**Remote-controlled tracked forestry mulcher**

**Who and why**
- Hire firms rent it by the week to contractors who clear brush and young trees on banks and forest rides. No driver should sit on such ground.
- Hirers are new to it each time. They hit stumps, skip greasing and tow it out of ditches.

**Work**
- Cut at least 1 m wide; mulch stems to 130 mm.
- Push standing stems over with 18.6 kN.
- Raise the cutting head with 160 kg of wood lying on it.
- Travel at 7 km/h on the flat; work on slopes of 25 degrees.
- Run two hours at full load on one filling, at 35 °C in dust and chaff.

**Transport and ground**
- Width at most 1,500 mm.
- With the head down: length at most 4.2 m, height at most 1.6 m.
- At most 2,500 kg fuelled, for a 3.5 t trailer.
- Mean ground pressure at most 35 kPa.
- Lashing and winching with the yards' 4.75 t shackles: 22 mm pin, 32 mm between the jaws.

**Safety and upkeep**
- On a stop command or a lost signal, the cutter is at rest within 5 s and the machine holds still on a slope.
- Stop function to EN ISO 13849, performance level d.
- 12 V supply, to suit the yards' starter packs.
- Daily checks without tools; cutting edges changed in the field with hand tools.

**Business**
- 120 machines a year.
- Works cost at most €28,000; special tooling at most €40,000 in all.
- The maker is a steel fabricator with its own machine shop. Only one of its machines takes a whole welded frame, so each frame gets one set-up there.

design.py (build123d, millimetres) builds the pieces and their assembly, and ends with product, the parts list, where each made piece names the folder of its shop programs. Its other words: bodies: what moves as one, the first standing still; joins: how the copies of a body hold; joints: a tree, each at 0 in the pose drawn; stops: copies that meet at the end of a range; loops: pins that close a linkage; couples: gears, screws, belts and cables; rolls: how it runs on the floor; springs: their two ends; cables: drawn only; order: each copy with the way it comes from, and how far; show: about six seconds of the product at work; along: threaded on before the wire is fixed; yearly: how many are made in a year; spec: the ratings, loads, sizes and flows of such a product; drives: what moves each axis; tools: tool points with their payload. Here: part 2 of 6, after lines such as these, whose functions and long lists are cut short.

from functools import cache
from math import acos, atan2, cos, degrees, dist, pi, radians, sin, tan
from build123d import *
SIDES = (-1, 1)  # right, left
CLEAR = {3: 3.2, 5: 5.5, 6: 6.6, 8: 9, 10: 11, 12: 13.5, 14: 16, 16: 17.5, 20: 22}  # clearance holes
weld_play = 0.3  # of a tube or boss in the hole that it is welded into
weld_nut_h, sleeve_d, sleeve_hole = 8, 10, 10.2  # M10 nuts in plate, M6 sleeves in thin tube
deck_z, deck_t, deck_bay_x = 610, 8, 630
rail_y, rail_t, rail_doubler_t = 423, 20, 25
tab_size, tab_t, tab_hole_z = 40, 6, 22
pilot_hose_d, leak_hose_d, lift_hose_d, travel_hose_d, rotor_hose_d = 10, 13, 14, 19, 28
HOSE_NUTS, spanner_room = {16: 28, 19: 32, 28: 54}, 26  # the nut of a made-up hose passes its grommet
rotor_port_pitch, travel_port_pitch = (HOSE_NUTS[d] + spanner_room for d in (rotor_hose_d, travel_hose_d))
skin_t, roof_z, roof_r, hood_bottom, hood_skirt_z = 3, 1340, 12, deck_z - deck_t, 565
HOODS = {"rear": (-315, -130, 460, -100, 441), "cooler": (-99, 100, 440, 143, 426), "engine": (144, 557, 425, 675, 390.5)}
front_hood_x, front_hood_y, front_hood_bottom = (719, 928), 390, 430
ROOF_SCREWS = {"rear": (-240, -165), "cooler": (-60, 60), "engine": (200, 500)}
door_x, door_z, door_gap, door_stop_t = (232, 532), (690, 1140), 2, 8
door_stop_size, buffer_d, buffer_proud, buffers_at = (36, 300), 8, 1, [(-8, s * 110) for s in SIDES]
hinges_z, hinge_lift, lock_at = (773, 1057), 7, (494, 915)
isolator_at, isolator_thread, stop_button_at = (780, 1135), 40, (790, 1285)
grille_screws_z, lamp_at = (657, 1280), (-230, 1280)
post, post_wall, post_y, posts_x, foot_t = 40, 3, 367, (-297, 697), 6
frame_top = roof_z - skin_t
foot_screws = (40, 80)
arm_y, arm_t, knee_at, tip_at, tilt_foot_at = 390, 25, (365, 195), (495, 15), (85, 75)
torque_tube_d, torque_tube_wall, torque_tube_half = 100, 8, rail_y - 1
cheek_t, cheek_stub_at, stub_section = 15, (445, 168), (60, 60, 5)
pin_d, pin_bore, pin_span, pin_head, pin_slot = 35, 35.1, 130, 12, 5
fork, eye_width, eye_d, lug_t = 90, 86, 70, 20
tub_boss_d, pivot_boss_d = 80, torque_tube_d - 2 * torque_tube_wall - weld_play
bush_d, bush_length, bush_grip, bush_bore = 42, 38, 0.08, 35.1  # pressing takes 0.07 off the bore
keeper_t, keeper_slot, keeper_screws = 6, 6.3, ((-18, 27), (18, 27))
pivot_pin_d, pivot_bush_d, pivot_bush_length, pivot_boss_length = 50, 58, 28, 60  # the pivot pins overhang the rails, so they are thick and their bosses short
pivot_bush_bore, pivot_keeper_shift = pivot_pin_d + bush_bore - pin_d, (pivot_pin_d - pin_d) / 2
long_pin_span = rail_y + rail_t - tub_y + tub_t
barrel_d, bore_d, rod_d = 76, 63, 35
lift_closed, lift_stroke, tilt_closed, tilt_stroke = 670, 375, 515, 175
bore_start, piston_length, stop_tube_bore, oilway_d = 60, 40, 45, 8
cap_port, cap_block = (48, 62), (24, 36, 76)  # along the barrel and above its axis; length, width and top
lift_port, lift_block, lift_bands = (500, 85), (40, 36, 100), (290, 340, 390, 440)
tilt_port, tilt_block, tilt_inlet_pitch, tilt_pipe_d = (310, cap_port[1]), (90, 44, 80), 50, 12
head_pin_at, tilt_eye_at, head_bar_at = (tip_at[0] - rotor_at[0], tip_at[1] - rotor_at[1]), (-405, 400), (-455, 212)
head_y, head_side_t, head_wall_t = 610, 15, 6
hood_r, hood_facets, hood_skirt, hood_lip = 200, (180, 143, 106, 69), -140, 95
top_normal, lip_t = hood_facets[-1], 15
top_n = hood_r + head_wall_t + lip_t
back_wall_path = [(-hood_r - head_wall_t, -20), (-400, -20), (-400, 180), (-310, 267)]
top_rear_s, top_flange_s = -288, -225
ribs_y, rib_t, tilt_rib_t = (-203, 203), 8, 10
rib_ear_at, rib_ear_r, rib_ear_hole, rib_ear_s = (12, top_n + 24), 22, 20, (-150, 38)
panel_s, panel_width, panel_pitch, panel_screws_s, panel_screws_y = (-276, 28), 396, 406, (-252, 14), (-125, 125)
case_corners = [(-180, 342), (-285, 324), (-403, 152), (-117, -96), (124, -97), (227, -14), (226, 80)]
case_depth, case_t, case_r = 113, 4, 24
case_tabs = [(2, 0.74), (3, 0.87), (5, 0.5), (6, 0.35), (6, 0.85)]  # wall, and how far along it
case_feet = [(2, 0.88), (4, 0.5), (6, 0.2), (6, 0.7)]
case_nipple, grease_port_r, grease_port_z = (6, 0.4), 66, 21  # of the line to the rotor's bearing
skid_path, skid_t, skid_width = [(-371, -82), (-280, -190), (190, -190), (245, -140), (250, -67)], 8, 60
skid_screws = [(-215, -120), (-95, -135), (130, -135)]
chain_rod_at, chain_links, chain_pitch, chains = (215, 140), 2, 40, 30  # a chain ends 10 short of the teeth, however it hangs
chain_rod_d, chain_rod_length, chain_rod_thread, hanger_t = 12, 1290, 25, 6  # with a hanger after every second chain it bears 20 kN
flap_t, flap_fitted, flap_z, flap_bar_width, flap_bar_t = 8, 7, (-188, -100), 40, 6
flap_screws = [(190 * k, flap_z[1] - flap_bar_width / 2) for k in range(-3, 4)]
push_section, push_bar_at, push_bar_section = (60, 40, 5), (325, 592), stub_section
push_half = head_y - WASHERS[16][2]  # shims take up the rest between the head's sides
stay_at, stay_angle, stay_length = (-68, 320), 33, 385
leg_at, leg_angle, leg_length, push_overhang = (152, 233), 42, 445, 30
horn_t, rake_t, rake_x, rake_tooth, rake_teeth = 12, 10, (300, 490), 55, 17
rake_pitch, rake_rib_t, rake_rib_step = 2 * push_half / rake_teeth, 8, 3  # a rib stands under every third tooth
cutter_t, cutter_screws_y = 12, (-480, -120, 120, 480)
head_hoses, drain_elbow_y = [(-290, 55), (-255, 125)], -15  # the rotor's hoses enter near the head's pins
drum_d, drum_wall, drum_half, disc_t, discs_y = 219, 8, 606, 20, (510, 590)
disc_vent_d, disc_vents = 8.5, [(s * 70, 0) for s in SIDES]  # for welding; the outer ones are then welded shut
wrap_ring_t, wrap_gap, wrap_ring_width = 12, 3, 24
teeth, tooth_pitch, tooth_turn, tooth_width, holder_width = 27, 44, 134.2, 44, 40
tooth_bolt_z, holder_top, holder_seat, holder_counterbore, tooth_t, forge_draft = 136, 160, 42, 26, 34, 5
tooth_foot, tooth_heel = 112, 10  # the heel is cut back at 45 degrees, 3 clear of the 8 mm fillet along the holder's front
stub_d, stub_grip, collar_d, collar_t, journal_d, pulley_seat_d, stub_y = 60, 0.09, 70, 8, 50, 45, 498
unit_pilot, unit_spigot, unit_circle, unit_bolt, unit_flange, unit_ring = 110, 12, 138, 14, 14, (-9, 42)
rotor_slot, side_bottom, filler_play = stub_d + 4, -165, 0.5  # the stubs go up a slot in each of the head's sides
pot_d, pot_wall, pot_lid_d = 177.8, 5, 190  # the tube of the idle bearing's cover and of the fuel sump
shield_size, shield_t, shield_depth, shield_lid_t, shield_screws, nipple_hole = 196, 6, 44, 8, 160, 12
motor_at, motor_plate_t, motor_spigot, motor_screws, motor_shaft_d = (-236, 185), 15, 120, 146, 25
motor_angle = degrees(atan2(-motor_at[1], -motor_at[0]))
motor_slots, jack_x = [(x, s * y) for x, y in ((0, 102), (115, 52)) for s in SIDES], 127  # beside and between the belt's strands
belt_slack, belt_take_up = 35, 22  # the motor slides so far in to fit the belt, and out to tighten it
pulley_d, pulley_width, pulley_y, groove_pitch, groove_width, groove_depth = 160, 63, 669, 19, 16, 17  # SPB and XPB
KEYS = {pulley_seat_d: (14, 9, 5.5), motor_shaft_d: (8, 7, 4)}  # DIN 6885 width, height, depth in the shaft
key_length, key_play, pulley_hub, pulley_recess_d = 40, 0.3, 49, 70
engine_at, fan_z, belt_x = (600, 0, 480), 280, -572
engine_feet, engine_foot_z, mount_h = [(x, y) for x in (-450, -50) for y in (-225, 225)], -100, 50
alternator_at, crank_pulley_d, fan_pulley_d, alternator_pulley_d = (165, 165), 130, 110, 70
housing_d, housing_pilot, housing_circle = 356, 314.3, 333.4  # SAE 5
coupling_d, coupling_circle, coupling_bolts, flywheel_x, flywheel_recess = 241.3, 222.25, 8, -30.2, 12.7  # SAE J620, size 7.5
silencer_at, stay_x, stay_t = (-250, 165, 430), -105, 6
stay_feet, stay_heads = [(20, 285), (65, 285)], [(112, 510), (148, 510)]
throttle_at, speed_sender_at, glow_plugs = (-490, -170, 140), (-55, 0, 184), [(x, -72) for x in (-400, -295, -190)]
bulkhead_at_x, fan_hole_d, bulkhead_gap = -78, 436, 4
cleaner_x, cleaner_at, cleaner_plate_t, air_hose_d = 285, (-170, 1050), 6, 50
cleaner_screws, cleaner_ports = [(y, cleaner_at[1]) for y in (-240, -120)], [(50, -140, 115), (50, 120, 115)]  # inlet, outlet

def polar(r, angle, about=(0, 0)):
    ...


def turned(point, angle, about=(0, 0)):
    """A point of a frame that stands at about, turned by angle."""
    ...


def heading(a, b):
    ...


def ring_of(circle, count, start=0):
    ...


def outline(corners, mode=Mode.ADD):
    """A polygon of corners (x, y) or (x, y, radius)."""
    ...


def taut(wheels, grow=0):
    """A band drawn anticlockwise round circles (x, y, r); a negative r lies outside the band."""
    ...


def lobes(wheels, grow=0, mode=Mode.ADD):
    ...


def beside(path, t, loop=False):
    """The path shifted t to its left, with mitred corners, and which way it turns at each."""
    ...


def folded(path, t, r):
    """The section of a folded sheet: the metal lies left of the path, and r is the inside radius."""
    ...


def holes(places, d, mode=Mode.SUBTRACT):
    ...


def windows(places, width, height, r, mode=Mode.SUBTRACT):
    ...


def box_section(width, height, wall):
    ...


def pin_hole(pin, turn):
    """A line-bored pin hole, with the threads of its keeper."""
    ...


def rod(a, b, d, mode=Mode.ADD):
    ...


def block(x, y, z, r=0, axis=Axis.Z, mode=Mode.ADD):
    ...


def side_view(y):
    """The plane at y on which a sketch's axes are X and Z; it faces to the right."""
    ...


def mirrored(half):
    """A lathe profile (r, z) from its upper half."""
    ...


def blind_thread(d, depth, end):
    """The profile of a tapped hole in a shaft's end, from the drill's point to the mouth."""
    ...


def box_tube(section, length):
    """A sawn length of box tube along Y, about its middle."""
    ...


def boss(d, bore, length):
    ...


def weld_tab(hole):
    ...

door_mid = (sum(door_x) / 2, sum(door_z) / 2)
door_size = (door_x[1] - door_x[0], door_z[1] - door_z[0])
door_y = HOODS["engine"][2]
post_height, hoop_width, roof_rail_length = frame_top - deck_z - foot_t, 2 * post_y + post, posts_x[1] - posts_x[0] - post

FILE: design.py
def post_tube(sleeves):
    """Stands on z = 0; its mitre rises toward +Y."""
    with BuildPart() as part:
        with BuildSketch():
            box_section(post, post, post_wall)
        extrude(amount=post_height)
        split(bisect_by=Plane((0, 0, post_height - post / 2), z_dir=(0, -1, 1)), keep=Keep.BOTTOM)
        for z in sleeves:
            rod((-post, 0, z - deck_z - foot_t), (post, 0, z - deck_z - foot_t), sleeve_hole, Mode.SUBTRACT)
    return part.part


@cache
def make_rear_post():
    return post_tube(grille_screws_z)


@cache
def make_front_post():
    return post_tube(())


@cache
def make_hoop_bar():
    with BuildPart() as bar:
        with BuildSketch(Plane.XZ):
            box_section(post, post, post_wall)
        extrude(amount=hoop_width / 2, both=True)
        for s in SIDES:
            split(bisect_by=Plane((0, s * post_y, 0), z_dir=(0, s, -1)), keep=Keep.BOTTOM)
    return bar.part


roof_screws_x = [x for places in ROOF_SCREWS.values() for x in places]


@cache
def make_roof_rail():
    start = posts_x[0] + post / 2
    with BuildPart() as rail:
        with BuildSketch(Plane.YZ):
            box_section(post, post, post_wall)
        extrude(amount=roof_rail_length)
        with BuildSketch():
            holes([(x - start, 0) for x in roof_screws_x], sleeve_hole, Mode.ADD)
        extrude(amount=post, both=True, mode=Mode.SUBTRACT)
    return rail.part


cross_rail_length = 2 * post_y - post


@cache
def make_cross_rail():
    return box_tube((post, post, post_wall), cross_rail_length)


@cache
def make_cleaner_plate():
    (right, z), (left, _) = cleaner_screws
    with BuildPart() as plate:
        with BuildSketch(Plane.YZ):
            outline([(right - 35, z - 35, 15), (left + 35, z - 35, 15), (left + 35, frame_top - 12), (right - 35, frame_top - 12)])
            holes(cleaner_screws, CLEAR[8])
        extrude(amount=-cleaner_plate_t)
    return plate.part


@cache
def make_post_foot():
    with BuildPart() as foot:
        with BuildSketch():
            outline([(-post / 2, -post / 2), (95, -post / 2, 10), (95, post / 2, 10), (-post / 2, post / 2)])
            holes([(x, 0) for x in foot_screws], CLEAR[8])
            holes([(0, 0)], 10)
        extrude(amount=foot_t)
    return foot.part


@cache
def make_door():
    with BuildPart() as door:
        with BuildSketch(Plane.XZ):
            RectangleRounded(door_size[0] - 2 * door_gap, door_size[1] - 2 * door_gap, 6)
            holes([(lock_at[0] - door_mid[0], 0)], 22.4)
        extrude(amount=skin_t / 2, both=True)
    return door.part


@cache
def make_door_stop():
    with BuildPart() as stop:
        with BuildSketch(Plane.XZ):
            RectangleRounded(*door_stop_size, 4)
            holes(buffers_at, buffer_d)
        extrude(amount=door_stop_t / 2, both=True)
    return stop.part


@cache
def make_door_buffer():
    """Pushed through the stop from behind; the shut door squeezes its tip, which keeps the cam tight."""
    r = buffer_d / 2 + 0.1
    with BuildPart() as buffer:
        with BuildSketch(Plane.XZ):
            outline([(0, -2), (r + 2, -2, 1), (r + 2, 0), (r, 0), (r, door_stop_t + buffer_proud, 2.5), (0, door_stop_t + buffer_proud)])
        revolve(axis=Axis.Z)
    return buffer.part


@cache
def make_hinge_leaf():
    """The fixed half of a weld-on hinge, with its pin along Z; the panel lies at y = hinge_lift."""
    with BuildPart() as leaf:
        block((-22, -3), (hinge_lift - 4, hinge_lift), (-25, 25))
        block((-6, 6), (-6, 6), (-9.2, 9.2), mode=Mode.SUBTRACT)
        for s in SIDES:
            rod((0, 0, s * 9.2), (0, 0, s * 25), 12)
        rod((0, 0, -25), (0, 0, 25), 6)
        block((-8, -3), (0, hinge_lift), (-9.2, 9.2), mode=Mode.SUBTRACT)
    return leaf.part


@cache
def make_hinge_flap():
    with BuildPart() as flap:
        block((8, 22), (hinge_lift - 4, hinge_lift), (-25, 25))
        block((2, 9), (hinge_lift - 4, hinge_lift), (-9, 9))
        rod((0, 0, -9), (0, 0, 9), 12)
        rod((0, 0, -9), (0, 0, 9), 6.1, Mode.SUBTRACT)
    return flap.part


lock_play, cam_t, cam_half, cam_lead, cam_ramp = 0.2, 4, 11, 2.5, 20
lock_depth = skin_t + door_stop_t + lock_play


@cache
def make_lock_body():
    """Quarter-turn lock; z = 0 is the door's face."""
    with BuildPart() as body:
        block((-13, 13), (-43, 43), (0, 4), 10)
        rod((0, 0, 0), (0, 0, 0.5 - lock_depth), 22)
        rod((0, 0, 4), (0, 0, -lock_depth), 13.1, Mode.SUBTRACT)
    return body.part


@cache
def make_lock_handle():
    with BuildPart() as handle:
        block((-8, 8), (-36, 36), (4.2, 14), 6)
        rod((0, 0, 5), (0, 0, -lock_depth), 13)
        block((-4, 4), (-4, 4), (-lock_depth - cam_t, -lock_depth))
        rod((0, 0, -lock_depth - cam_t), (0, 0, 0), 5, Mode.SUBTRACT)
    return handle.part


@cache
def make_lock_cam():
    """A ramp on each edge draws in a door that stands ajar."""
    with BuildPart() as cam:
        with BuildSketch():
            outline([(-cam_half, -cam_half, 10), (34, -cam_half, 2), (34, cam_half, 2), (-cam_half, cam_half, 10)])
            Rectangle(8.2, 8.2, mode=Mode.SUBTRACT)
        extrude(amount=cam_t)
        with BuildSketch(Plane.YZ):
            for s in SIDES:
                outline([(s * cam_half, cam_t - cam_lead), (s * cam_half, cam_t), (s * (cam_half - cam_lead / tan(radians(cam_ramp))), cam_t)])
        extrude(amount=40, both=True, mode=Mode.SUBTRACT)
    return cam.part


latch_reach, latch_width, catch_width = 60, 15, 22


@cache
def make_toggle_latch():
    with BuildPart() as latch:
        with BuildSketch():
            outline([(-35, 0), (0, 0), (0, 10), (latch_reach, 10), (latch_reach, 7.2), (latch_reach + 4, 7.2), (latch_reach + 4, 14, 3), (-4, 14), (-12, 17, 6), (-35, 9, 3)])
        extrude(amount=latch_width / 2, both=True)
    return latch.part


front_latch_x, cooler_latch_x = front_hood_x[0] + 3, HOODS["cooler"][1] - 3
catch_top = [(0, 9.5), (-9, 9.5, 3)]


@cache
def make_tall_catch():
    step = HOODS["cooler"][2] - door_y
    with BuildPart() as catch:
        with BuildSketch():
            outline([(-9, -step), (0, -step), *catch_top])
        extrude(amount=catch_width / 2, both=True)
    return catch.part


@cache
def make_low_catch():
    """Its foot lies on the slant of the engine hood."""
    _, crease, half, front, narrow = HOODS["engine"]

    def on_hood(x, above=0):
        return (x, half - front_hood_y - (half - narrow) * (front_latch_x - latch_reach - x - crease) / (front - crease) + above)

    with BuildPart() as catch:
        with BuildSketch():
            outline([on_hood(-9), on_hood(20), on_hood(20, 1.5), on_hood(0, 1.5), *catch_top])
        extrude(amount=catch_width / 2, both=True)
    return catch.part


@cache
def make_work_lamp():
    """Like the beacon, antenna, isolator and stop button, it stands on z = 0 with its threaded neck through the panel."""
    with BuildPart() as lamp:
        with BuildSketch(Plane.XZ):
            outline([(0, -12), (10, -12), (10, 0), (34, 0), (52, 22, 10), (52, 62), (45, 62), (45, 56), (0, 56)])
        revolve(axis=Axis.Z)
    return lamp.part


@cache
def make_lamp_lens():
    with BuildPart() as lens:
        with BuildSketch(Plane.XZ):
            outline([(0, 56), (45, 56), (45, 78, 14), (0, 84)])
        revolve(axis=Axis.Z)
    return lens.part


@cache
def make_beacon():
    with BuildPart() as beacon:
        with BuildSketch(Plane.XZ):
            outline([(0, -12), (10, -12), (10, 0), (48, 0), (48, 12), (42, 12), (38, 45, 14), (0, 45)])
        revolve(axis=Axis.Z)
    return beacon.part


@cache
def make_antenna():
    with BuildPart() as antenna:
        with BuildSketch(Plane.XZ):
            outline([(0, -12), (10, -12), (10, 0), (26, 0), (22, 36, 12), (0, 36)])
        revolve(axis=Axis.Z)
    return antenna.part


isolator_studs, isolator_back, stud_length = [(0, -12), (0, 12)], -40, 20


@cache
def make_isolator():
    with BuildPart() as isolator:
        rod((0, 0, 0), (0, 0, 16), 54)
        with BuildSketch(Plane.XY.offset(16)):
            lobes([(-12, 0, 18), (62, 0, 15)])
        extrude(amount=16)
        rod((0, 0, 0), (0, 0, -12), isolator_thread)
        rod((0, 0, -12), (0, 0, isolator_back), isolator_thread - 2.5)
        for x, y in isolator_studs:
            rod((x, y, isolator_back), (x, y, isolator_back - stud_length), 8)
    return isolator.part


stud_fuse_h = 26


@cache
def make_stud_fuse():
    with BuildPart() as fuse:
        block((-11, 11), (-11, 11), (0, stud_fuse_h), 3)
        rod((0, 0, 0), (0, 0, stud_length + 3), 8, Mode.SUBTRACT)
    return fuse.part


@cache
def make_stop_button():
    with BuildPart() as button:
        with BuildSketch(Plane.XZ):
            outline([(0, -45), (10, -45), (10, -14), (11, -14), (11, 0), (16, 0), (16, 10), (10, 10), (10, 18), (20, 18), (20, 30, 8), (0, 32)])
        revolve(axis=Axis.Z)
    return button.part


@cache
def make_panel_nut(d):
    with BuildPart() as nut:
        with BuildSketch():
            RegularPolygon({20: 24, 22: 27, 40: 46}[d] / 2, 6, major_radius=False)
            holes([(0, 0)], d)
        extrude(amount=5)
    return nut.part


# ---------------------------------------------------------------- lift frame

arm_mid_y = arm_y + arm_t / 2
knee_keeper_turn, tilt_foot_keeper_turn, head_keeper_turn, tilt_eye_keeper_turn = 120, 140, -90, 180


@cache
def make_arm():
    with BuildPart() as arm:
        with BuildSketch(Plane.XZ):
            lobes([(0, 0, 70), (330, -225, -200), (*tip_at, 58), (545, 138, 22), (*knee_at, 46), (156, 272, -150)])
            outline([(235, 85, 12), (450, 78, 12), (385, 140, 12)], Mode.SUBTRACT)
            holes([(0, 0)], torque_tube_d + weld_play)
            holes([tip_at], eye_d + weld_play)
            pin_hole(knee_at, knee_keeper_turn)
        extrude(amount=arm_t / 2, both=True)
    return arm.part


@cache
def make_torque_tube():
    with BuildPart() as tube:
        with BuildSketch(Plane.XZ):
            Circle(torque_tube_d / 2)
            holes([(0, 0)], torque_tube_d - 2 * torque_tube_wall)
        extrude(amount=torque_tube_half, both=True)
    return tube.part


@cache
def make_pivot_boss():
    return boss(pivot_boss_d, pivot_bush_d, pivot_boss_length)


@cache
def make_tip_boss():
    return boss(eye_d, bush_d, eye_width)


@cache
def make_cheek():
    with BuildPart() as cheek:
        with BuildSketch(Plane.XZ):
            x, z = cheek_stub_at
            lobes([(*knee_at, 42), (x - 28, z - 28, 12), (x + 28, z - 28, 12), (x + 28, z + 28, 12)])
            holes([knee_at], pin_bore)
            holes([cheek_stub_at], 16)
        extrude(amount=cheek_t / 2, both=True)
    return cheek.part


@cache
def make_cheek_stub():
    return box_tube(stub_section, fork)


@cache
def make_tilt_foot_lug():
    with BuildPart() as lug:
        with BuildSketch(Plane.XZ):
            lobes([(*tilt_foot_at, 42), (*polar(48, 125), 0), (*polar(48, -40), 0)])
            holes([(0, 0)], torque_tube_d)
            pin_hole(tilt_foot_at, tilt_foot_keeper_turn)
        extrude(amount=lug_t / 2, both=True)
    return lug.part


def bronze_bush(seat_d, inside_d, length):
    r, bore = (seat_d + bush_grip) / 2, inside_d / 2
    with BuildPart() as bush:
        with BuildSketch(Plane.XZ):
            outline([(bore + 0.5, 0), (r, 0), (r, length - 2), (r - 0.6, length), (bore, length), (bore, 0.5)])
        revolve(axis=Axis.Z)
    return bush.part


@cache
def make_bush():
    return bronze_bush(bush_d, bush_bore, bush_length)


@cache
def make_pivot_bush():
    return bronze_bush(pivot_bush_d, pivot_bush_bore, pivot_bush_length)


pin_play, grease_d, grease_thread, cross_hole_d = 0.04, 9, 10, 4  # grease nipple M10 x 1


def pin(span, greased, d=pin_d):
    """Runs from z = -span up through the lug's face at z = 0; the keeper lies in its slot, and grease comes out at z = -greased."""
    r = (d - pin_play) / 2
    with BuildPart() as part:
        with BuildSketch(Plane.XZ):
            floor, bore, end = -greased - cross_hole_d, grease_d / 2, pin_head - grease_thread
            greaseway = [(0, floor - bore * tan(radians(20))), (bore, floor), (bore, end), (5, end), (5, pin_head)]
            outline([(0, -span), (r - 1.5, -span), (r, 3 - span), (r, pin_head - 1), (r - 1, pin_head)] + greaseway[::-1])
        revolve(axis=Axis.Z)
        block((-r, r), (d / 2 - pin_slot, r), (0, keeper_slot), mode=Mode.SUBTRACT)
        rod((0, 0, -greased), (0, r, -greased), cross_hole_d, Mode.SUBTRACT)
    return part.part


pivot_pin_span = rail_y + rail_t + rail_doubler_t - torque_tube_half + pivot_boss_length
pivot_greased = pivot_pin_span - pivot_boss_length / 2  # between the two bushes


@cache
def make_pivot_pin():
    """Its nipple points up, away from the track; it is drawn between two tread lugs, with the front idler let down."""
    return pin(pivot_pin_span, pivot_greased, pivot_pin_d)


@cache
def make_pin():
    return pin(pin_span, pin_span / 2)


@cache
def make_long_pin():
    return pin(long_pin_span, long_pin_span / 2)


@cache
def make_keeper():
    edge = pin_d / 2 - pin_slot + 0.2
    with BuildPart() as keeper:
        with BuildSketch():
            outline([(-29, edge, 2), (29, edge, 2), (29, 38, 10), (-29, 38, 10)])
            holes(keeper_screws, CLEAR[8])
        extrude(amount=keeper_t)
    return keeper.part


def cylinder_eye(x):
    rod((x, -eye_width / 2, 0), (x, eye_width / 2, 0), 60)
    rod((x, -eye_width / 2, 0), (x, eye_width / 2, 0), pin_d + 0.05, Mode.SUBTRACT)


def barrel(closed_length, stroke, rod_port, valve_block, bands=()):
    """Lies along X from its eye. One port opens in the cap, the other in the stop tube, beyond the piston's travel.

    The head hangs on the oil of the rod side, so the safety valve's block is welded over that port.
    """
    end, stop = closed_length - 100, bore_start + piston_length + stroke
    with BuildPart() as part:
        rod((20, 0, 0), (40, 0, 0), 56)
        rod((cap_port[0] - cap_block[0] / 2 - 2, 0, 0), (end, 0, 0), barrel_d)
        for x in bands:
            rod((x, 0, 0), (x + 10, 0, 0), barrel_d + 5)
        cylinder_eye(0)
        for (x, z), (length, width, top) in ((cap_port, cap_block), (rod_port, valve_block)):
            block((x - length / 2, x + length / 2), (-width / 2, width / 2), (0, top), 4)
            rod((x, 0, 0), (x, 0, z + oilway_d), oilway_d + 2, Mode.SUBTRACT)
        rod((cap_port[0], 0, 0), (end - 30, 0, 0), stop_tube_bore, Mode.SUBTRACT)
        rod((bore_start, 0, 0), (stop, 0, 0), bore_d, Mode.SUBTRACT)
        rod((end - 30, 0, 0), (end, 0, 0), rod_d + 0.1, Mode.SUBTRACT)
    return part.part


def piston_rod(closed_length, guard=0):
    """Lies along -X from its eye."""
    with BuildPart() as part:
        rod((-20, 0, 0), (bore_start - closed_length, 0, 0), rod_d)
        rod((bore_start + piston_length - closed_length, 0, 0), (bore_start - closed_length, 0, 0), bore_d - 0.1)
        if guard:
            rod((-50, 0, 0), (-56, 0, 0), eye_width)
            rod((-56, 0, 0), (-50 - guard, 0, 0), eye_width)
            rod((-56, 0, 0), (-50 - guard, 0, 0), eye_width - 4, Mode.SUBTRACT)
            rod((-56, 0, 0), (-50 - guard, 0, 0), rod_d)
        cylinder_eye(0)
    return part.part


# Where the hoses end: cap side, rod side
lift_inlets = [(cap_port[0] + cap_block[0] / 2, 0, cap_port[1]), (lift_port[0] - lift_block[0] / 2, 0, lift_port[1])]
tilt_inlets = [(tilt_port[0] + s * tilt_inlet_pitch / 2, tilt_block[1] / 2, tilt_port[1]) for s in SIDES]


@cache
def make_lift_barrel():
    """Its hose-burst valve shuts the rod side as soon as the oil leaves faster than the head is ever lowered."""
    with BuildPart() as part:
        add(barrel(lift_closed, lift_stroke, lift_port, lift_block, lift_bands))
        for (x, z), inlet in zip((cap_port, lift_port), lift_inlets):
            rod((x, 0, z), inlet, oilway_d, Mode.SUBTRACT)
    return part.part


@cache
def make_lift_rod():
    length, width, top = lift_block
    with BuildPart() as part:
        add(piston_rod(lift_closed, 170))
        with BuildSketch(Plane.XY.offset(rod_d / 2 + 1)):
            windows([(lift_port[0] - length / 2 - lift_closed, 0)], 2 * length + 10, width + 6, 4, Mode.ADD)  # the guard passes the valve block
        extrude(amount=top, mode=Mode.SUBTRACT)
    return part.part


@cache
def make_tilt_barrel():
    """Its twin load-holding valve locks both sides, and feeds the cap through a steel pipe."""
    with BuildPart() as part:
        add(barrel(tilt_closed, tilt_stroke, tilt_port, tilt_block))
        (x, z), (cap_inlet, rod_inlet) = cap_port, tilt_inlets
        rod((x + cap_block[0] / 2, 0, z), (tilt_port[0] - tilt_block[0] / 2, 0, z), tilt_pipe_d)
        for port_x, inlet in ((x, cap_inlet), (tilt_port[0], rod_inlet)):
            rod((port_x, 0, z), (inlet[0], 0, z), oilway_d, Mode.SUBTRACT)
            rod((inlet[0], -oilway_d, z), inlet, oilway_d + 2, Mode.SUBTRACT)
    return part.part


@cache
def make_tilt_rod():
    return piston_rod(tilt_closed)


# ---------------------------------------------------------------- head


def on_top(s, n=top_n):
    """A point of the head's sloping top: s forward along it, n out from the rotor."""
    return turned((s, n), top_normal - 90)


def facing(point, angle):
    """The plane across the head at point that faces that way; its y runs along Y."""
    x, z = polar(1, angle)
    return Plane((point[0], 0, point[1]), x_dir=(z, 0, -x), z_dir=(x, 0, z))


def hood_corners(r):
    return [polar(r / cos(radians(a - b) / 2), (a + b) / 2) for a, b in zip(hood_facets, hood_facets[1:])]


def on_motor(places):
    return [turned(p, motor_angle, motor_at) for p in places]


def case_tab(wall, part):
    """The foot of a lid tab on the inside of the belt case, and the wall's heading."""
    a, b = case_corners[wall], case_corners[(wall + 1) % len(case_corners)]
    return turned((dist(a, b) * part, case_t), heading(a, b), a), heading(a, b)


unit_screws = ring_of(unit_circle, 4, 45)
shield_screw_places = [(a * shield_screws / 2, b * shield_screws / 2) for a in SIDES for b in SIDES]
wrap_screws = [polar((drum_d + wrap_ring_width) / 2 + wrap_gap, angle) for angle in (-20, 80, 180)]
lid_screw_places, case_screw_places = ([turned((0, tab_hole_z), angle, foot) for foot, angle in (case_tab(*tab) for tab in tabs)] for tabs in (case_tabs, case_feet))
nipple_foot, nipple_heading = case_tab(*case_nipple)
case_nipple_plane = Plane(facing(nipple_foot, nipple_heading - 90).location * Pos(0, -grease_port_z, case_t))
back_wall_x, shoulder_face = back_wall_path[1][0], (back_wall_path[-1], on_top(top_rear_s))
hose_spot = tuple((a + b) / 2 for a, b in zip(*shoulder_face))
hose_way = heading(*shoulder_face) + 90


def head_side_outline():
    slot = rotor_slot / 2
    outline([
        (-410, -55, 20), (-335, -45, 30), (-255, side_bottom, 20), (-slot, side_bottom), (-slot, 0), (slot, 0), (slot, side_bottom), (185, side_bottom, 30),
        (238, -60, 30), (238, 135, 25), (*polar(48, 45, leg_at), 28), (*polar(48, 135, leg_at), 28), (*on_top(-40, top_n + 8), 40),
        (*on_top(-120, top_n + 8), 40), (*polar(42, 50, stay_at), 28), (-180, 350, 30), (-290, 331, 30), (-410, 190, 30),
    ])
    holes([(0, 0)], unit_pilot + 0.4)
    holes(unit_screws, unit_bolt)
    holes(wrap_screws, CLEAR[8])
    holes(skid_screws, 12)
    holes([stay_at, leg_at], CLEAR[16])
    holes([chain_rod_at], CLEAR[12])

@cache
def make_drive_side():
    with BuildPart() as side:
        with BuildSketch(Plane.XZ):
            head_side_outline()
            with Locations(*on_motor([((belt_slack - belt_take_up) / 2, 0)])):
                SlotCenterToCenter(belt_slack + belt_take_up, motor_spigot, rotation=motor_angle, mode=Mode.SUBTRACT)
            holes(on_motor(motor_slots), 10)
            holes(case_screw_places, 8)
        extrude(amount=head_side_t / 2, both=True)
    return side.part


@cache
def make_idle_side():
    with BuildPart() as side:
        with BuildSketch(Plane.XZ):
            head_side_outline()
            holes(shield_screw_places, 10)
        extrude(amount=head_side_t / 2, both=True)
    return side.part


@cache
def make_shield_flange():
    """Flange, wall and lid are welded into the cover that shuts in the rotor's left bearing, sleeve nut and stub."""
    with BuildPart() as flange:
        with BuildSketch():
            RectangleRounded(shield_size, shield_size, (shield_size - shield_screws) / 2)
            holes([(0, 0)], pot_d - 2 * pot_wall)
            holes(shield_screw_places, CLEAR[10])
        extrude(amount=shield_t)
    return flange.part


@cache
def make_shield_wall():
    """The bearing's grease nipple stands through it, sheltered between flange and lid."""
    with BuildPart() as wall:
        add(plain_ring(pot_d - 2 * pot_wall, pot_d, shield_depth))
        with BuildSketch(Plane.XZ):
            holes([(0, grease_port_z - shield_t)], nipple_hole, Mode.ADD)
        extrude(amount=-pot_d / 2, mode=Mode.SUBTRACT)
    return wall.part


def pot_lid(t, hole=0):
    with BuildPart() as lid:
        with BuildSketch():
            Circle(pot_lid_d / 2)
            if hole:
                holes([(0, 0)], hole)
        extrude(amount=t)
    return lid.part


@cache
def make_shield_lid():
    return pot_lid(shield_lid_t)


cutter_facets = hood_facets[0], hood_facets[2]
cutter_shift = (-60, 0)


def cutter_plane(k, r):
    return facing(turned((r, -cutter_shift[k]), cutter_facets[k]), cutter_facets[k])


@cache
def make_rotor_hood():
    with BuildPart() as part:
        with BuildSketch(Plane.XZ):
            folded([(-hood_r, hood_skirt), *hood_corners(hood_r), on_top(hood_lip, hood_r)], head_wall_t, 20)
        extrude(amount=head_y, both=True)
        with BuildSketch(*[cutter_plane(k, hood_r) for k in (0, 1)]):
            holes([(0, y) for y in cutter_screws_y], CLEAR[12], Mode.ADD)
        extrude(amount=head_wall_t, mode=Mode.SUBTRACT)
        with BuildSketch(Plane.YZ.offset(-hood_r)):
            holes(flap_screws, 8, Mode.ADD)
        extrude(amount=-head_wall_t, mode=Mode.SUBTRACT)
    return part.part


def flap_strip(height, t):
    with BuildPart() as strip:
        with BuildSketch(Plane.YZ):
            windows([(0, flap_z[1] - height / 2)], 2 * head_y - 16, height, 5, Mode.ADD)
            holes(flap_screws, CLEAR[8])
        extrude(amount=-t)
    return strip.part


@cache
def make_rear_flap():
    """Closes the gap between the hood's skirt and the ground."""
    return flap_strip(flap_z[1] - flap_z[0], flap_t)


@cache
def make_flap_bar():
    return flap_strip(flap_bar_width, flap_bar_t)


panel_screw_ys = [k * panel_pitch + y for k in (-1, 0, 1) for y in panel_screws_y]


@cache
def make_back_wall():
    with BuildPart() as wall:
        with BuildSketch(Plane.XZ):
            folded((back_wall_path + [on_top(top_rear_s), on_top(top_flange_s)])[::-1], head_wall_t, 8)
        extrude(amount=head_y, both=True)
        with BuildSketch(facing(on_top(panel_screws_s[0]), top_normal)):
            holes([(0, y) for y in panel_screw_ys], 6, Mode.ADD)
        extrude(amount=-head_wall_t, mode=Mode.SUBTRACT)
        with BuildSketch(facing(hose_spot, hose_way)):
            holes([(0, drain_elbow_y)], 22.5, Mode.ADD)
        extrude(amount=-head_wall_t, mode=Mode.SUBTRACT)
        with BuildSketch(Plane.YZ.offset(back_wall_x)):
            holes(head_hoses, HOSE_NUTS[rotor_hose_d] + 12, Mode.ADD)
        extrude(amount=head_wall_t, mode=Mode.SUBTRACT)
    return wall.part


@cache
def make_lip_bar():
    with BuildPart() as bar:
        with BuildSketch():
            Rectangle(hood_lip - 4, 2 * head_y, align=(Align.MIN, Align.CENTER))
            holes([(panel_screws_s[1] + 4, y) for y in panel_screw_ys], 6)
        extrude(amount=-lip_t)
    return bar.part


rib_window_at = (-235, 175)


def head_rib(t, crest, window):
    inside = beside((back_wall_path + [on_top(top_rear_s), on_top(top_flange_s)])[::-1], head_wall_t)[::-1]
    r = hood_r + head_wall_t
    with BuildPart() as rib:
        with BuildSketch(Plane.XZ):
            wall = [(x, z, 12 * (0 < k < len(inside) - 1)) for k, (x, z, _) in enumerate(inside)]
            top = [on_top(top_flange_s + 2, top_n - head_wall_t), on_top(top_flange_s + 2, crest), on_top(-6, crest), on_top(-6, r)]
            outline(wall + top + [(*p, 20 + head_wall_t) for p in hood_corners(r)[::-1]])
            holes([rib_window_at], window)
        extrude(amount=t / 2, both=True)
    return rib.part


@cache
def make_head_rib():
    """Stands between two top panels, and rises to a lifting ear over the lip bar."""
    with BuildPart() as rib:
        add(head_rib(rib_t, top_n + 8, 110))
        with BuildSketch(Plane.XZ):
            lobes([*[(*on_top(s), 0) for s in rib_ear_s], (*on_top(*rib_ear_at), rib_ear_r)])
            holes([on_top(*rib_ear_at)], rib_ear_hole)
        extrude(amount=rib_t / 2, both=True)
    return rib.part


@cache
def make_tilt_rib():
    """Stands behind a tilt lug, and leads its load into the rotor's hood."""
    return head_rib(tilt_rib_t, top_n - 2, 90)


@cache
def make_top_panel():
    with BuildPart() as panel:
        with BuildSketch():
            windows([(sum(panel_s) / 2, 0)], panel_s[1] - panel_s[0], panel_width, 8, Mode.ADD)
            holes([(s, y) for s in panel_screws_s for y in panel_screws_y], CLEAR[6])
        extrude(amount=skin_t)
    return panel.part


def against_back_wall():
    """Trims a lug to the outside of the back wall."""
    corners = [(*p, 8 + head_wall_t) for p in back_wall_path[1:]]
    outline([(0, back_wall_path[0][1]), *corners, on_top(top_rear_s), (0, 300)], Mode.SUBTRACT)


@cache
def make_head_lug():
    with BuildPart() as lug:
        with BuildSketch(Plane.XZ):
            lobes([(*head_pin_at, 55), (-392, 10, 0), (-335, 225, 0), (head_bar_at[0] + 12, head_bar_at[1] + 30, 22), (head_bar_at[0] - 22, head_bar_at[1] + 20, 22)])
            against_back_wall()
            pin_hole(head_pin_at, head_keeper_turn)
            holes([head_bar_at], 20)
        extrude(amount=lug_t / 2, both=True)
    return lug.part


@cache
def make_tilt_lug():
    with BuildPart() as lug:
        with BuildSketch(Plane.XZ):
            lobes([(*tilt_eye_at, 44), (head_bar_at[0] - 26, head_bar_at[1] + 28, 18), (head_bar_at[0] - 26, head_bar_at[1] - 28, 18), (-392, 130, 0), (-305, 255, 0)])
            against_back_wall()
            windows([head_bar_at], stub_section[0] + weld_play, stub_section[1] + weld_play, 2 * stub_section[2])
            pin_hole(tilt_eye_at, tilt_eye_keeper_turn)
        extrude(amount=lug_t / 2, both=True)
    return lug.part


head_bar_length = 2 * (arm_mid_y - lug_t) - fork


@cache
def make_head_bar():
    return box_tube(stub_section, head_bar_length)


def case_wall(first, last):
    """One half of the belt case's wall, from the middle of one flat to the middle of another."""
    ring = case_corners * 2
    start, end = (tuple((a + b) / 2 for a, b in zip(ring[k], ring[k + 1])) for k in (first, last))
    with BuildPart() as wall:
        with BuildSketch(Plane.XZ):
            folded([start, *ring[first + 1 : last + 1], end], case_t, case_r - case_t)
        extrude(amount=case_depth)
    return wall.part


@cache
def make_rear_case_wall():
    return case_wall(6, 9)


@cache
def make_front_case_wall():
    with BuildPart() as wall:
        add(case_wall(2, 6))
        with BuildSketch(case_nipple_plane):
            Circle(grease_thread / 2)
        extrude(amount=-case_t, mode=Mode.SUBTRACT)
    return wall.part


@cache
def make_case_foot():
    return weld_tab(CLEAR[8])


@cache
def make_belt_lid():
    with BuildPart() as lid:
        with BuildSketch(Plane.XZ):
            outline([(*p, case_r) for p in case_corners])
            holes(lid_screw_places, CLEAR[6])
        extrude(amount=skin_t)
    return lid.part


@cache
def make_skid():
    with BuildPart() as skid:
        with BuildSketch(Plane.XZ):
            folded(skid_path, skid_t, 25)
        extrude(amount=skid_width / 2, both=True)
    return skid.part


@cache
def make_skid_plate():
    sole = beside(skid_path, skid_t)
    with BuildPart() as plate:
        with BuildSketch(Plane.XZ):
            heel = polar(110, heading(sole[1], sole[0]), sole[1])
            outline([heel, (*sole[1][:2], 28), (*sole[2][:2], 28), polar(45, heading(sole[2], sole[3]), sole[2]), (165, -104, 20), (-135, -104, 30), (-200, -78, 30)])
            with Locations(*skid_screws):
                Circle(CLEAR[12] / 2, mode=Mode.SUBTRACT)
        extrude(amount=skid_t / 2, both=True)
    return plate.part


@cache
def make_counter_cutter():
    count = teeth - 1
    edge = [(x, (k - count / 2 + part) * tooth_pitch) for k in range(count) for x, part in ((-20, 0), (-38, 0.5))]
    with BuildPart() as cutter:
        with BuildSketch():
            half = count * tooth_pitch / 2
            outline(edge + [(-20, half), (22, half), (22, -half)])
            holes([(0, y) for y in cutter_screws_y], 12)
        extrude(amount=-cutter_t)
    return cutter.part


def push_tube(length):
    """Lies along X from its foot bolt."""
    with BuildPart() as tube:
        with BuildSketch(Plane.YZ.offset(-push_overhang)):
            box_section(push_section[1], push_section[0], push_section[2])
        extrude(amount=length + push_overhang)
        with BuildSketch(Plane.XZ):
            Circle(CLEAR[16] / 2)
        extrude(amount=push_section[1], both=True, mode=Mode.SUBTRACT)
    return tube.part


spacer_d, spacer_wall, spacer_length = 25, 3.5, push_section[1] - 2 * push_section[2] - 0.1


@cache
def make_push_spacer():
    """Stands inside the tube's foot, so that the bolt doesn't crush it."""
    with BuildPart() as spacer:
        with BuildSketch(Plane.XZ):
            Circle(spacer_d / 2)
            holes([(0, 0)], spacer_d - 2 * spacer_wall)
        extrude(amount=spacer_length / 2, both=True)
    return spacer.part


@cache
def make_push_stay():
    return push_tube(stay_length)


@cache
def make_push_leg():
    return push_tube(leg_length)


@cache
def make_push_bar():
    return box_tube(push_bar_section, 2 * push_half)


@cache
def make_push_horn():
    with BuildPart() as horn:
        with BuildSketch(Plane.XZ):
            outline([(178, 528, 10), (222, 462, 10), (330, 540, 30), (405, 540, 30), (410, 412, 8), (520, 505, 30), (630, 592, 6), (520, 638, 30), (285, 638, 14)])
            holes([push_bar_at], 12)
        extrude(amount=horn_t / 2, both=True)
    return horn.part


@cache
def make_push_rake():
    rear, root = rake_x
    edge = [(x, (k + part) * rake_pitch - push_half, r) for k in range(rake_teeth) for x, part, r in ((root, 0.15, 0), (root + rake_tooth, 0.5, 3), (root, 0.85, 0))]
    with BuildPart() as rake:
        with BuildSketch():
            outline([(rear, push_half), (rear, -push_half), (root, -push_half), *edge, (root, push_half)])
        extrude(amount=rake_t)
    return rake.part


@cache
def make_rake_rib():
    """Runs from under the push bar out to a tooth, so that the bar takes a load across the rake in torsion."""
    (x, z), (width, height, wall) = push_bar_at, push_bar_section
    top, bottom, nose = z + height / 2, z - height / 2 - 14, rake_x[1] + 35
    with BuildPart() as rib:
        with BuildSketch(Plane.XZ):
            outline([(x - 15, bottom, 5), (x + width, bottom, 20), (nose, top - 8, 5), (nose, top), (x + width / 2 + 12, top), (x + width / 2, top - 12), (x - 15, top - 12)])
            windows([push_bar_at], width, height, 2 * wall)
        extrude(amount=rake_rib_t / 2, both=True)
    return rib.part


@cache
def make_chain_hanger():
    """Stands on the lip bar and carries the chains' rod; its nose meets a stump before the chains do."""
    r = hood_r + head_wall_t
    with BuildPart() as hanger:
        with BuildSketch(Plane.XZ):
            lobes([(*on_top(45), 0), (*on_top(hood_lip, hood_r - 2), 0), (*chain_rod_at, 16), (*polar(16, -15, chain_rod_at), 12), (*on_top(80, top_n + 4), 10)])
            outline([on_top(0), on_top(0, 0), on_top(hood_lip + 0.5, 0), on_top(hood_lip + 0.5, r + 0.5), on_top(hood_lip - 8, r + 0.5), on_top(hood_lip - 8)], Mode.SUBTRACT)
            holes([chain_rod_at], CLEAR[12])
        extrude(amount=hanger_t / 2, both=True)
    return hanger.part


@cache
def make_chain_rod():
    with BuildPart() as bar:
        with BuildSketch():
            Circle(chain_rod_d / 2)
        extrude(amount=chain_rod_length / 2, both=True)
    return bar.part


@cache
def make_drain_elbow():
    """Bulkhead elbow; z = 0 lies on the wall."""
    with BuildPart() as elbow:
        with BuildSketch():
            RegularPolygon(13.5, 6, major_radius=False)
        extrude(amount=8)
        rod((0, 0, -30), (0, 0, 36), 22)
        rod((0, 0, 24), (-45, 0, 24), 20)
    return elbow.part


@cache
def make_chain():
    """Links of 10 mm chain that hang from a rod along Y."""
    with BuildPart() as chain:
        for k in range(chain_links):
            plane = Plane.YZ if k % 2 else Plane.XZ
            top = -0.45 - 31.5 * k
            with BuildSketch(Plane(plane.from_local_coords((11.5, top - 17)), z_dir=(0, 0, 1))):
                Circle(5)
            sweep(path=plane * taut([(0, top, 11.5), (0, top - 17, 11.5)]))
    return chain.part




@cache
def make_drum():
    with BuildPart() as drum:
        with BuildSketch(Plane.XZ):
            Circle(drum_d / 2)
            holes([(0, 0)], drum_d - 2 * drum_wall)
        extrude(amount=drum_half, both=True)
    return drum.part


@cache
def make_drum_disc():
    """Two stand in each end of the drum; all four are bored in line once they and the holders are welded."""
    with BuildPart() as disc:
        with BuildSketch(Plane.XZ):
            Circle((drum_d - weld_play) / 2 - drum_wall)
            holes([(0, 0)], stub_d)
            holes(disc_vents, disc_vent_d)
        extrude(amount=disc_t / 2, both=True)
    return disc.part


@cache
def make_wrap_ring():
    """Overlaps the drum's end, so that wire and vines don't reach the stub."""
    with BuildPart() as ring:
        with BuildSketch(Plane.XZ):
            Circle(drum_d / 2 + wrap_gap + wrap_ring_width)
            holes([(0, 0)], drum_d + 2 * wrap_gap)
            holes(wrap_screws, 8)
        extrude(amount=wrap_ring_t / 2, both=True)
    return ring.part


@cache
def make_slot_filler():
    """Welded to its wrap ring, it follows the stub up the slot in the head's side, and shuts it from the bearing's pilot down."""
    half = rotor_slot / 2 - filler_play
    with BuildPart() as filler:
        with BuildSketch(Plane.XZ):
            outline([(-half, side_bottom, 3), (half, side_bottom, 3), (half, -unit_pilot / 2), (0, 0), (-half, -unit_pilot / 2)])
            holes([(0, 0)], unit_pilot + 2 * filler_play)
        extrude(amount=wrap_ring_t / 2, both=True)
    return filler.part


journal_z, seat_z = head_y + head_side_t + unit_ring[0] - 2 - stub_y, pulley_y - stub_y
stub_length, stub_thread = seat_z + pulley_hub - 1, 28
collar_z = discs_y[1] + disc_t / 2 - stub_y


def key_seat(shaft_d, middle):
    width, _, depth = KEYS[shaft_d]
    with BuildSketch(side_view(shaft_d / 2 - depth)) as seat:
        with Locations((0, middle)):
            SlotOverall(key_length, width, rotation=90)
    extrude(seat.sketch, amount=-shaft_d, mode=Mode.SUBTRACT)


def stub_root():
    """Shrunk into both discs up to its collar, which is then welded."""
    r, collar = (stub_d + stub_grip) / 2, collar_d / 2
    return [(0, 0), (r - 1, 0), (r, 2), (r, collar_z), (collar, collar_z), (collar, collar_z + collar_t), (stub_d / 2, collar_z + collar_t), (journal_d / 2, journal_z)]


@cache
def make_drive_stub():
    r, seat, end = journal_d / 2, pulley_seat_d / 2 - 0.01, stub_length
    with BuildPart() as stub:
        with BuildSketch(Plane.XZ):
            outline(stub_root() + [(r, seat_z - 0.5), (r - 0.5, seat_z), (seat, seat_z), (seat, end - 1), (seat - 1, end), *blind_thread(12, stub_thread, end)[::-1]])
        revolve(axis=Axis.Z)
        key_seat(pulley_seat_d, seat_z + pulley_hub / 2 - 1)
    return stub.part


@cache
def make_idle_stub():
    r = journal_d / 2
    with BuildPart() as stub:
        with BuildSketch(Plane.XZ):
            outline(stub_root() + [(r, seat_z - 1), (r - 1, seat_z), (0, seat_z)])
        revolve(axis=Axis.Z)
    return stub.part


def holder_forging():
    """Its saddle stands on the drum's top; it faces +X, with stock on its seat."""
    with BuildPart() as forging:
        with BuildSketch(Plane.XZ) as section:
            r = drum_d / 2
            outline([(4, 100), (4, holder_top, 5), (-38, holder_top, 12), (-62, 120, 30), (-82, 92, 5), (-66, 76)])
            Circle(r, mode=Mode.SUBTRACT)
            fillet([v for v in section.vertices() if abs(Vector(v).length - r) < 0.01], 3)
        extrude(amount=holder_width / 2, both=True, taper=forge_draft)
    return forging.part


@cache
def make_holder():
    with BuildPart() as holder:
        add(holder_forging())
        block((0, 10), (-30, 30), (90, 170), mode=Mode.SUBTRACT)
        rod((0, 0, tooth_bolt_z), (-100, 0, tooth_bolt_z), CLEAR[16], Mode.SUBTRACT)
        rod((-holder_seat, 0, tooth_bolt_z), (-100, 0, tooth_bolt_z), holder_counterbore, Mode.SUBTRACT)
    return holder.part


tip_seat, tip_size, tooth_spot_face, tooth_lip = (tooth_t - 6, 158), (8, 21, 18), 29, holder_top + 0.3


def tooth_forging():
    with BuildPart() as forging:
        with BuildSketch(Plane.XZ):
            heel = [(-4, tooth_foot + tooth_heel + 4, 4), (tooth_heel, tooth_foot, 4)]
            outline([*heel, (tooth_t - 4, tooth_foot, 8), (tooth_t + 2, 150, 20), (tooth_t, 176, 3), (-20, 172, 6), (-20, holder_top - 3, 3), (-4, holder_top - 3, 4)])
        extrude(amount=tooth_width / 2, both=True, taper=forge_draft)
    return forging.part


@cache
def make_tooth():
    """Its lip lies over the holder and keeps it from turning."""
    with BuildPart() as tooth:
        add(tooth_forging())
        block((-30, 0), (-30, 30), (100, tooth_lip), mode=Mode.SUBTRACT)
        block((tip_seat[0], 50), (-30, 30), (tip_seat[1], 190), mode=Mode.SUBTRACT)
        rod((0, 0, tooth_bolt_z), (50, 0, tooth_bolt_z), 16, Mode.SUBTRACT)
        rod((tooth_spot_face, 0, tooth_bolt_z), (50, 0, tooth_bolt_z), 20, Mode.SUBTRACT)
    return tooth.part


@cache
def make_carbide_tip():
    thick, wide, high = tip_size
    with BuildPart() as tip:
        with BuildSketch(Plane.XZ):
            outline([(0, 0), (thick - 2, 0), (thick + 1, high), (0, high - 2)])
        extrude(amount=wide / 2, both=True)
    return tip.part


grease_port = ((0, grease_port_r, grease_port_z), (0, grease_port_r - 8, grease_port_z), 6)


def bearing_housing(end_play):
    """z = 0 lies on the side plate, and the grease port points to +Y."""
    with BuildPart() as housing:
        with BuildSketch(Plane.XZ):
            pilot, low, high = unit_pilot / 2, -2 - end_play, 22 + end_play
            outline([(33, -unit_spigot), (pilot - 1, -unit_spigot), (pilot, 1 - unit_spigot), (pilot, 0), (82.5, 0), (82.5, unit_flange, 1), (56, unit_flange), (52, 28, 4), (33, 28), (33, high), (45, high), (45, low), (33, low)])
        revolve(axis=Axis.Z)
        rod((0, 50, grease_port_z), grease_port[0], 10)
        rod(*grease_port, Mode.SUBTRACT)
        for x, y in unit_screws:
            rod((x, y, 0), (x, y, unit_flange), CLEAR[unit_bolt], Mode.SUBTRACT)
    return housing.part


@cache
def make_flange_bearing():
    return bearing_housing(0)


@cache
def make_floating_bearing():
    return bearing_housing(2.5)


@cache
def make_bearing_insert():
    """Spherical roller bearing on its taper sleeve, which the slotted nut has drawn 0.03 tight on the journal."""
    r, (start, end) = (journal_d - 0.03) / 2, unit_ring
    with BuildPart() as ring:
        with BuildSketch(Plane.XZ):
            outline([(r, start), (32, start), (32, -1.95), (44.97, -1.95), (44.97, 21.95), (32, 21.95), (32, 30), (37.5, 30), (37.5, end), (r, end)])
        revolve(axis=Axis.Z)
        with BuildSketch(Plane.XY.offset(30)):
            with PolarLocations(37.5, 4):
                Rectangle(6, 7)
        extrude(amount=end, mode=Mode.SUBTRACT)
    return ring.part


groove_zs = [pulley_width / 2 + k * groove_pitch for k in (-1, 0, 1)]
groove_floor = groove_width - 2 * groove_depth * tan(radians(17))


def pulley(bore):
    r, (width, height, depth) = pulley_d / 2, KEYS[bore]
    grooves = [p for z in groove_zs for p in ((r, z - groove_width / 2), (r - groove_depth, z - groove_floor / 2), (r - groove_depth, z + groove_floor / 2), (r, z + groove_width / 2))]
    with BuildPart() as part:
        with BuildSketch(Plane.XZ):
            hole = [(pulley_recess_d / 2, pulley_width), (pulley_recess_d / 2, pulley_hub), (bore / 2, pulley_hub), (bore / 2, 0.5), (bore / 2 + 0.5, 0)]
            outline([(r - 1, 0), (r, 1), *grooves, (r, pulley_width - 1), (r - 1, pulley_width), *hole])
        revolve(axis=Axis.Z)
        block((-width / 2, width / 2), (0, bore / 2 + height - depth + key_play), (0, pulley_width), mode=Mode.SUBTRACT)
    return part.part


@cache
def make_rotor_pulley():
    return pulley(pulley_seat_d)


@cache
def make_motor_pulley():
    return pulley(motor_shaft_d)


def key(shaft_d):
    width, height, _ = KEYS[shaft_d]
    with BuildPart() as part:
        with BuildSketch(Plane.XZ):
            SlotOverall(key_length, width, rotation=90)
        extrude(amount=-height)
    return part.part


@cache
def make_rotor_key():
    return key(pulley_seat_d)


@cache
def make_motor_key():
    return key(motor_shaft_d)


end_washer_t = 5


@cache
def make_end_washer():
    with BuildPart() as washer:
        with BuildSketch():
            Circle(31)
            holes([(0, 0)], CLEAR[12])
        extrude(amount=end_washer_t)
    return washer.part


@cache
def make_rotor_belt():
    wheels = [(0, 0, pulley_d / 2), (*motor_at, pulley_d / 2)]
    with BuildPart() as belt:
        with BuildSketch(Plane.XZ):
            lobes(wheels, 4)
            lobes(wheels, mode=Mode.SUBTRACT)
        extrude(amount=1.5 * groove_pitch, both=True)
        with BuildSketch(*[side_view(k * groove_pitch) for k in (-1, 0, 1)]):
            lobes(wheels, 1)
            lobes(wheels, -11, Mode.SUBTRACT)
        extrude(amount=groove_width / 2 - 11 * tan(radians(17)), both=True)  # square ribs
    return belt.part


motor_screw_places = [(0, s * motor_screws / 2) for s in SIDES]
motor_plate_front, motor_flange_t, motor_length, jack_length = 90, 16, 190, 80
motor_ports = [(-10, rotor_port_pitch / 2, rotor_hose_d), (-10, -rotor_port_pitch / 2, rotor_hose_d), (40, 0, 16)]


@cache
def make_motor_plate():
    with BuildPart() as plate:
        with BuildSketch(Plane.XZ):
            half = [(motor_plate_front, 31, 8), (156, 31, 8), (156, 74, 15), (42, 120, 20), (-52, 120, 18), (-80, 55, 20)]
            outline(mirrored(half))
            holes([(0, 0)], motor_spigot + 0.5)
            holes(motor_screw_places, 12)
            with Locations(*[(x + (belt_take_up - belt_slack) / 2, y) for x, y in motor_slots]):
                SlotCenterToCenter(belt_slack + belt_take_up, CLEAR[10] + 1, mode=Mode.SUBTRACT)
        extrude(amount=motor_plate_t)
    return plate.part


jack_y, jack_t = 11, 12


@cache
def make_jack_lug():
    with BuildPart() as lug:
        with BuildSketch(Plane.YZ):
            outline([(0, -20), (0, 20), (-26, 20, 8), (-26, -20, 8)])
            holes([(-jack_y, 0)], 10)
        extrude(amount=jack_t)
    return lug.part


motor_face_y = head_y + head_side_t + motor_plate_t


@cache
def make_rotor_motor():
    """Plug-in piston motor; z = 0 lies on the motor plate, and the shaft points to +Z."""
    with BuildPart() as motor:
        with BuildSketch():
            lobes([(0, motor_screws / 2, 16), (0, 0, 66), (0, -motor_screws / 2, 16), (0, 0, 66)])
            holes(motor_screw_places, CLEAR[12])
        extrude(amount=motor_flange_t)
        rod((0, 0, 0), (0, 0, 24), 70)
        rod((0, 0, 0), (0, 0, -14), motor_spigot)
        rod((0, 0, -14), (0, 0, 50 - motor_length), motor_spigot - 12)
        rod((0, 0, -motor_length), (0, 0, 50 - motor_length), motor_spigot - 2)
        for x, y, d in motor_ports:
            rod((x, y, -motor_length), (x, y, -motor_length - 20), d + 4)
        rod((0, 0, 24), (0, 0, -60), 35.1, Mode.SUBTRACT)
    return motor.part


motor_seat_z = pulley_y - motor_face_y


@cache
def make_motor_shaft():
    end = motor_seat_z + pulley_hub - 1
    with BuildPart() as shaft:
        rod((0, 0, -59.9), (0, 0, motor_seat_z), 35)
        rod((0, 0, motor_seat_z), (0, 0, end), motor_shaft_d - 0.02)
        rod((0, 0, end), (0, 0, end - 30), 12, Mode.SUBTRACT)
        key_seat(motor_shaft_d, motor_seat_z + pulley_hub / 2 - 1)
    return shaft.part



housing_screws = ring_of(housing_circle, 8, 22.5)
coupling_screws = ring_of(coupling_circle, coupling_bolts)
water_pump_screws = [(s * 73, fan_z) for s in SIDES]
alternator_screws = [(alternator_at[0] + y, alternator_at[1] - 78) for y in (-25, 25)]
silencer_screws = [(silencer_at[0] + s * 42, silencer_at[1]) for s in SIDES]
engine_front, alternator_x = -520, -500
engine_sensors = [(-200, -85, 290), (-300, -105, 20)]  # coolant, oil pressure


@cache
def make_engine():
    """Three-cylinder turbo diesel along X; the origin is the middle of the flywheel housing's face."""
    with BuildPart() as engine:
        rod((-90, 0, 0), (0, 0, 0), housing_d)
        block((engine_front, -90), (-105, 105), (-80, 245), 25, Axis.X)
        block((-490, -130), (-88, 88), (-205, -70), 30, Axis.X)
        block((engine_front, -105), (-85, 85), (240, 340), 10)
        block((-490, -130), (-60, 60), (330, 405), 24, Axis.X)
        rod((-440, 0, 400), (-440, 0, 425), 46)
        block((-545, engine_front), (-165, 95), (-70, 200), 60, Axis.X)
        for x, y in engine_feet:
            block((x - 35, x + 35), (min(y * 1.12, 0), max(y * 1.12, 0)), (engine_foot_z, engine_foot_z + 14), 8)
            block((x - 8, x + 8), (min(y * 0.8, 0), max(y * 0.8, 0)), (engine_foot_z + 10, -55))
        # exhaust manifold and turbocharger
        rod((-430, 125, 295), (-160, 125, 295), 52)
        for x in (-400, -295, -190):
            rod((x, 80, 295), (x, 125, 295), 40)
        x, y, top = silencer_at
        rod((x - 30, y, 350), (x + 30, y, 350), 110)
        rod((x - 85, y, 350), (x - 30, y, 350), 50)
        rod((x - 130, y, 350), (x - 85, y, 350), 120)
        rod((x - 170, y, 350), (x - 130, y, 350), 50)
        rod((x, y, 350), (x, y, top), 54)
        block((x - 55, x + 55), (y - 32, y + 32), (top - 16, top), 12)
        # intake, injection pump, filters and starter
        block((-450, -250), (-140, -80), (265, 325), 18, Axis.X)
        block((engine_front, -340), (-170, -100), (95, 190), 10, Axis.X)
        for k in range(3):
            rod((-470 + 45 * k, -135, 185), (-470 + 45 * k, -135, 220), 20)
        rod((-230, -100, 70), (-230, -200, 70), 84)
        block((-215, -165), (-150, -100), (215, 235))
        rod((-190, -150, 130), (-190, -150, 240), 74)
        rod((-290, 152, 10), (-90, 152, 10), 88)
        rod((-215, 150, 70), (-95, 150, 70), 50)
        block((alternator_x, alternator_x + 20), (100, alternator_at[0] + 42), (70, 100))
        rod((-480, -50, 335), (-480, -50, 420), 40)
        rod(Vector(speed_sender_at) - (0, 0, 15), speed_sender_at, 26)
        for x, y in glow_plugs:
            rod((x, y, 335), (x, y, 362), 10)
        block((glow_plugs[0][0] - 8, glow_plugs[-1][0] + 8), (y - 6, y + 6), (356, 359))
        # bores and threads
        rod((-70, 0, 0), (0, 0, 0), housing_pilot, Mode.SUBTRACT)
        rod((-545, 0, 0), (0, 0, 0), 50.1, Mode.SUBTRACT)
        for start, end, d in engine_threads():
            rod(start, end, d, Mode.SUBTRACT)
        for x, y in engine_feet:
            rod((x, y, engine_foot_z), (x, y, engine_foot_z + 14), CLEAR[12], Mode.SUBTRACT)
    return engine.part


def engine_threads():
    return [
        *[((0, y, z), (-24, y, z), 10) for y, z in housing_screws],
        *[((engine_front, y, z), (engine_front + 20, y, z), 8) for y, z in water_pump_screws],
        *[((alternator_x, y, z), (alternator_x + 20, y, z), 8) for y, z in alternator_screws],
        *[((x, y, silencer_at[2]), (x, y, silencer_at[2] - 16), 8) for x, y in silencer_screws],
        *[((x, y, z), (x, y + 16, z), 12) for x, y, z in engine_sensors],
        *[((stay_x, y, z), (stay_x - 20, y, z), 8) for y, z in stay_feet],
        (speed_sender_at, tuple(Vector(speed_sender_at) - (0, 0, 28)), 12),
        (throttle_at, tuple(Vector(throttle_at) + (0, 18, 0)), 20),
    ]


@cache
def make_throttle_actuator():
    """Screws into the injection pump, where its plunger works the governor against a spring."""
    with BuildPart() as actuator:
        rod((0, 0, -14), (0, 0, 0), 20)
        with BuildSketch():
            RegularPolygon(16, 6, major_radius=False)
        extrude(amount=12)
        rod((0, 0, 12), (0, 0, 70), 46)
    return actuator.part


relay_pins = [(x, -62, 16) for x in (-10, 0, 10)]  # feed, coil, load


@cache
def make_power_relay():
    """Hangs from its tab, whose hole is the origin."""
    with BuildPart() as relay:
        block((-10, 10), (-20, 10), (0, 2), 4)
        block((-17, 17), (relay_pins[0][1], -14), (0, 32), 3)
        rod((0, 0, 0), (0, 0, 2), CLEAR[6], Mode.SUBTRACT)
    return relay.part


def v_pulley(d, z=0):
    """A sheave of d at the belt's seat, in the fan belt's plane."""
    rod((belt_x - 10, 0, z), (belt_x + 10, 0, z), d)
    for s in SIDES:
        rod((belt_x + s * 7, 0, z), (belt_x + s * 10, 0, z), d + 18)


@cache
def make_crankshaft():
    with BuildPart() as crank:
        rod((belt_x, 0, 0), (flywheel_x, 0, 0), 50)
        rod((-69.9, 0, 0), (flywheel_x + flywheel_recess, 0, 0), 295)
        rod((flywheel_x, 0, 0), (0, 0, 0), coupling_d, Mode.SUBTRACT)
        v_pulley(crank_pulley_d)
        for y, z in coupling_screws:
            rod((flywheel_x, y, z), (flywheel_x - 20, y, z), 8, Mode.SUBTRACT)
    return crank.part


@cache
def make_water_pump():
    with BuildPart() as pump:
        block((engine_front - 12, engine_front), (-85, 85), (-30, 30), 20, Axis.X)
        rod((engine_front, 0, 0), (belt_x + 10.1, 0, 0), 56)
        rod((engine_front - 14, 0, 0), (belt_x, 0, 0), 20.1, Mode.SUBTRACT)
        for y, _ in water_pump_screws:
            rod((engine_front, y, 0), (engine_front - 12, y, 0), CLEAR[8], Mode.SUBTRACT)
    return pump.part


@cache
def make_fan():
    middle = bulkhead_at_x - engine_at[0] + 8
    with BuildPart() as fan:
        rod((engine_front - 14.1, 0, 0), (belt_x, 0, 0), 20)
        v_pulley(fan_pulley_d)
        rod((belt_x, 0, 0), (middle, 0, 0), 50)
        rod((middle - 18, 0, 0), (middle + 18, 0, 0), 130)
        for k in range(7):
            blade = Plane((middle, 0, 0), x_dir=(0, *polar(1, k * 360 / 7)), z_dir=(cos(radians(25)), *polar(sin(radians(25)), k * 360 / 7 + 90)))
            with BuildSketch(blade):
                outline([(50, -22), (205, -48, 20), (205, 48, 20), (50, 22)])
            extrude(amount=1.5, both=True)
    return fan.part


@cache
def make_alternator():
    with BuildPart() as alternator:
        rod((belt_x + 10.1, 0, 0), (-545, 0, 0), 50)
        rod((-545, 0, 0), (-425, 0, 0), 118)
        block((alternator_x - 12, alternator_x), (-48, 48), (-92, -50), 8, Axis.X)
        rod((-500, 0, 0), (belt_x, 0, 0), 17.1, Mode.SUBTRACT)
        with BuildSketch(Plane.YZ.offset(alternator_x)):
            with Locations(*[(y - alternator_at[0], z - alternator_at[1]) for y, z in alternator_screws]):
                SlotCenterToCenter(20, CLEAR[8])  # to tighten the belt
        extrude(amount=-12, mode=Mode.SUBTRACT)
    return alternator.part


@cache
def make_alternator_rotor():
    with BuildPart() as rotor:
        rod((-500.1, 0, 0), (belt_x, 0, 0), 17)
        v_pulley(alternator_pulley_d)
    return rotor.part


@cache
def make_fan_belt():
    wheels = [(0, 0, crank_pulley_d / 2), (*alternator_at, alternator_pulley_d / 2), (0, fan_z, fan_pulley_d / 2)]
    with BuildPart() as belt:
        with BuildSketch(Plane.YZ.offset(belt_x)):
            lobes(wheels, 9)
            lobes(wheels, mode=Mode.SUBTRACT)
        extrude(amount=6.5, both=True)
    return belt.part


@cache
def make_engine_mount():
    with BuildPart() as mount:
        with BuildSketch(Plane.XZ):
            outline([(0, -14), (6, -14), (6, 0), (35, 0), (35, 5), (30, 12), (30, mount_h - 12), (35, mount_h - 5), (35, mount_h), (6, mount_h), (6, mount_h - 20), (0, mount_h - 20)])
        revolve(axis=Axis.Z)
    return mount.part
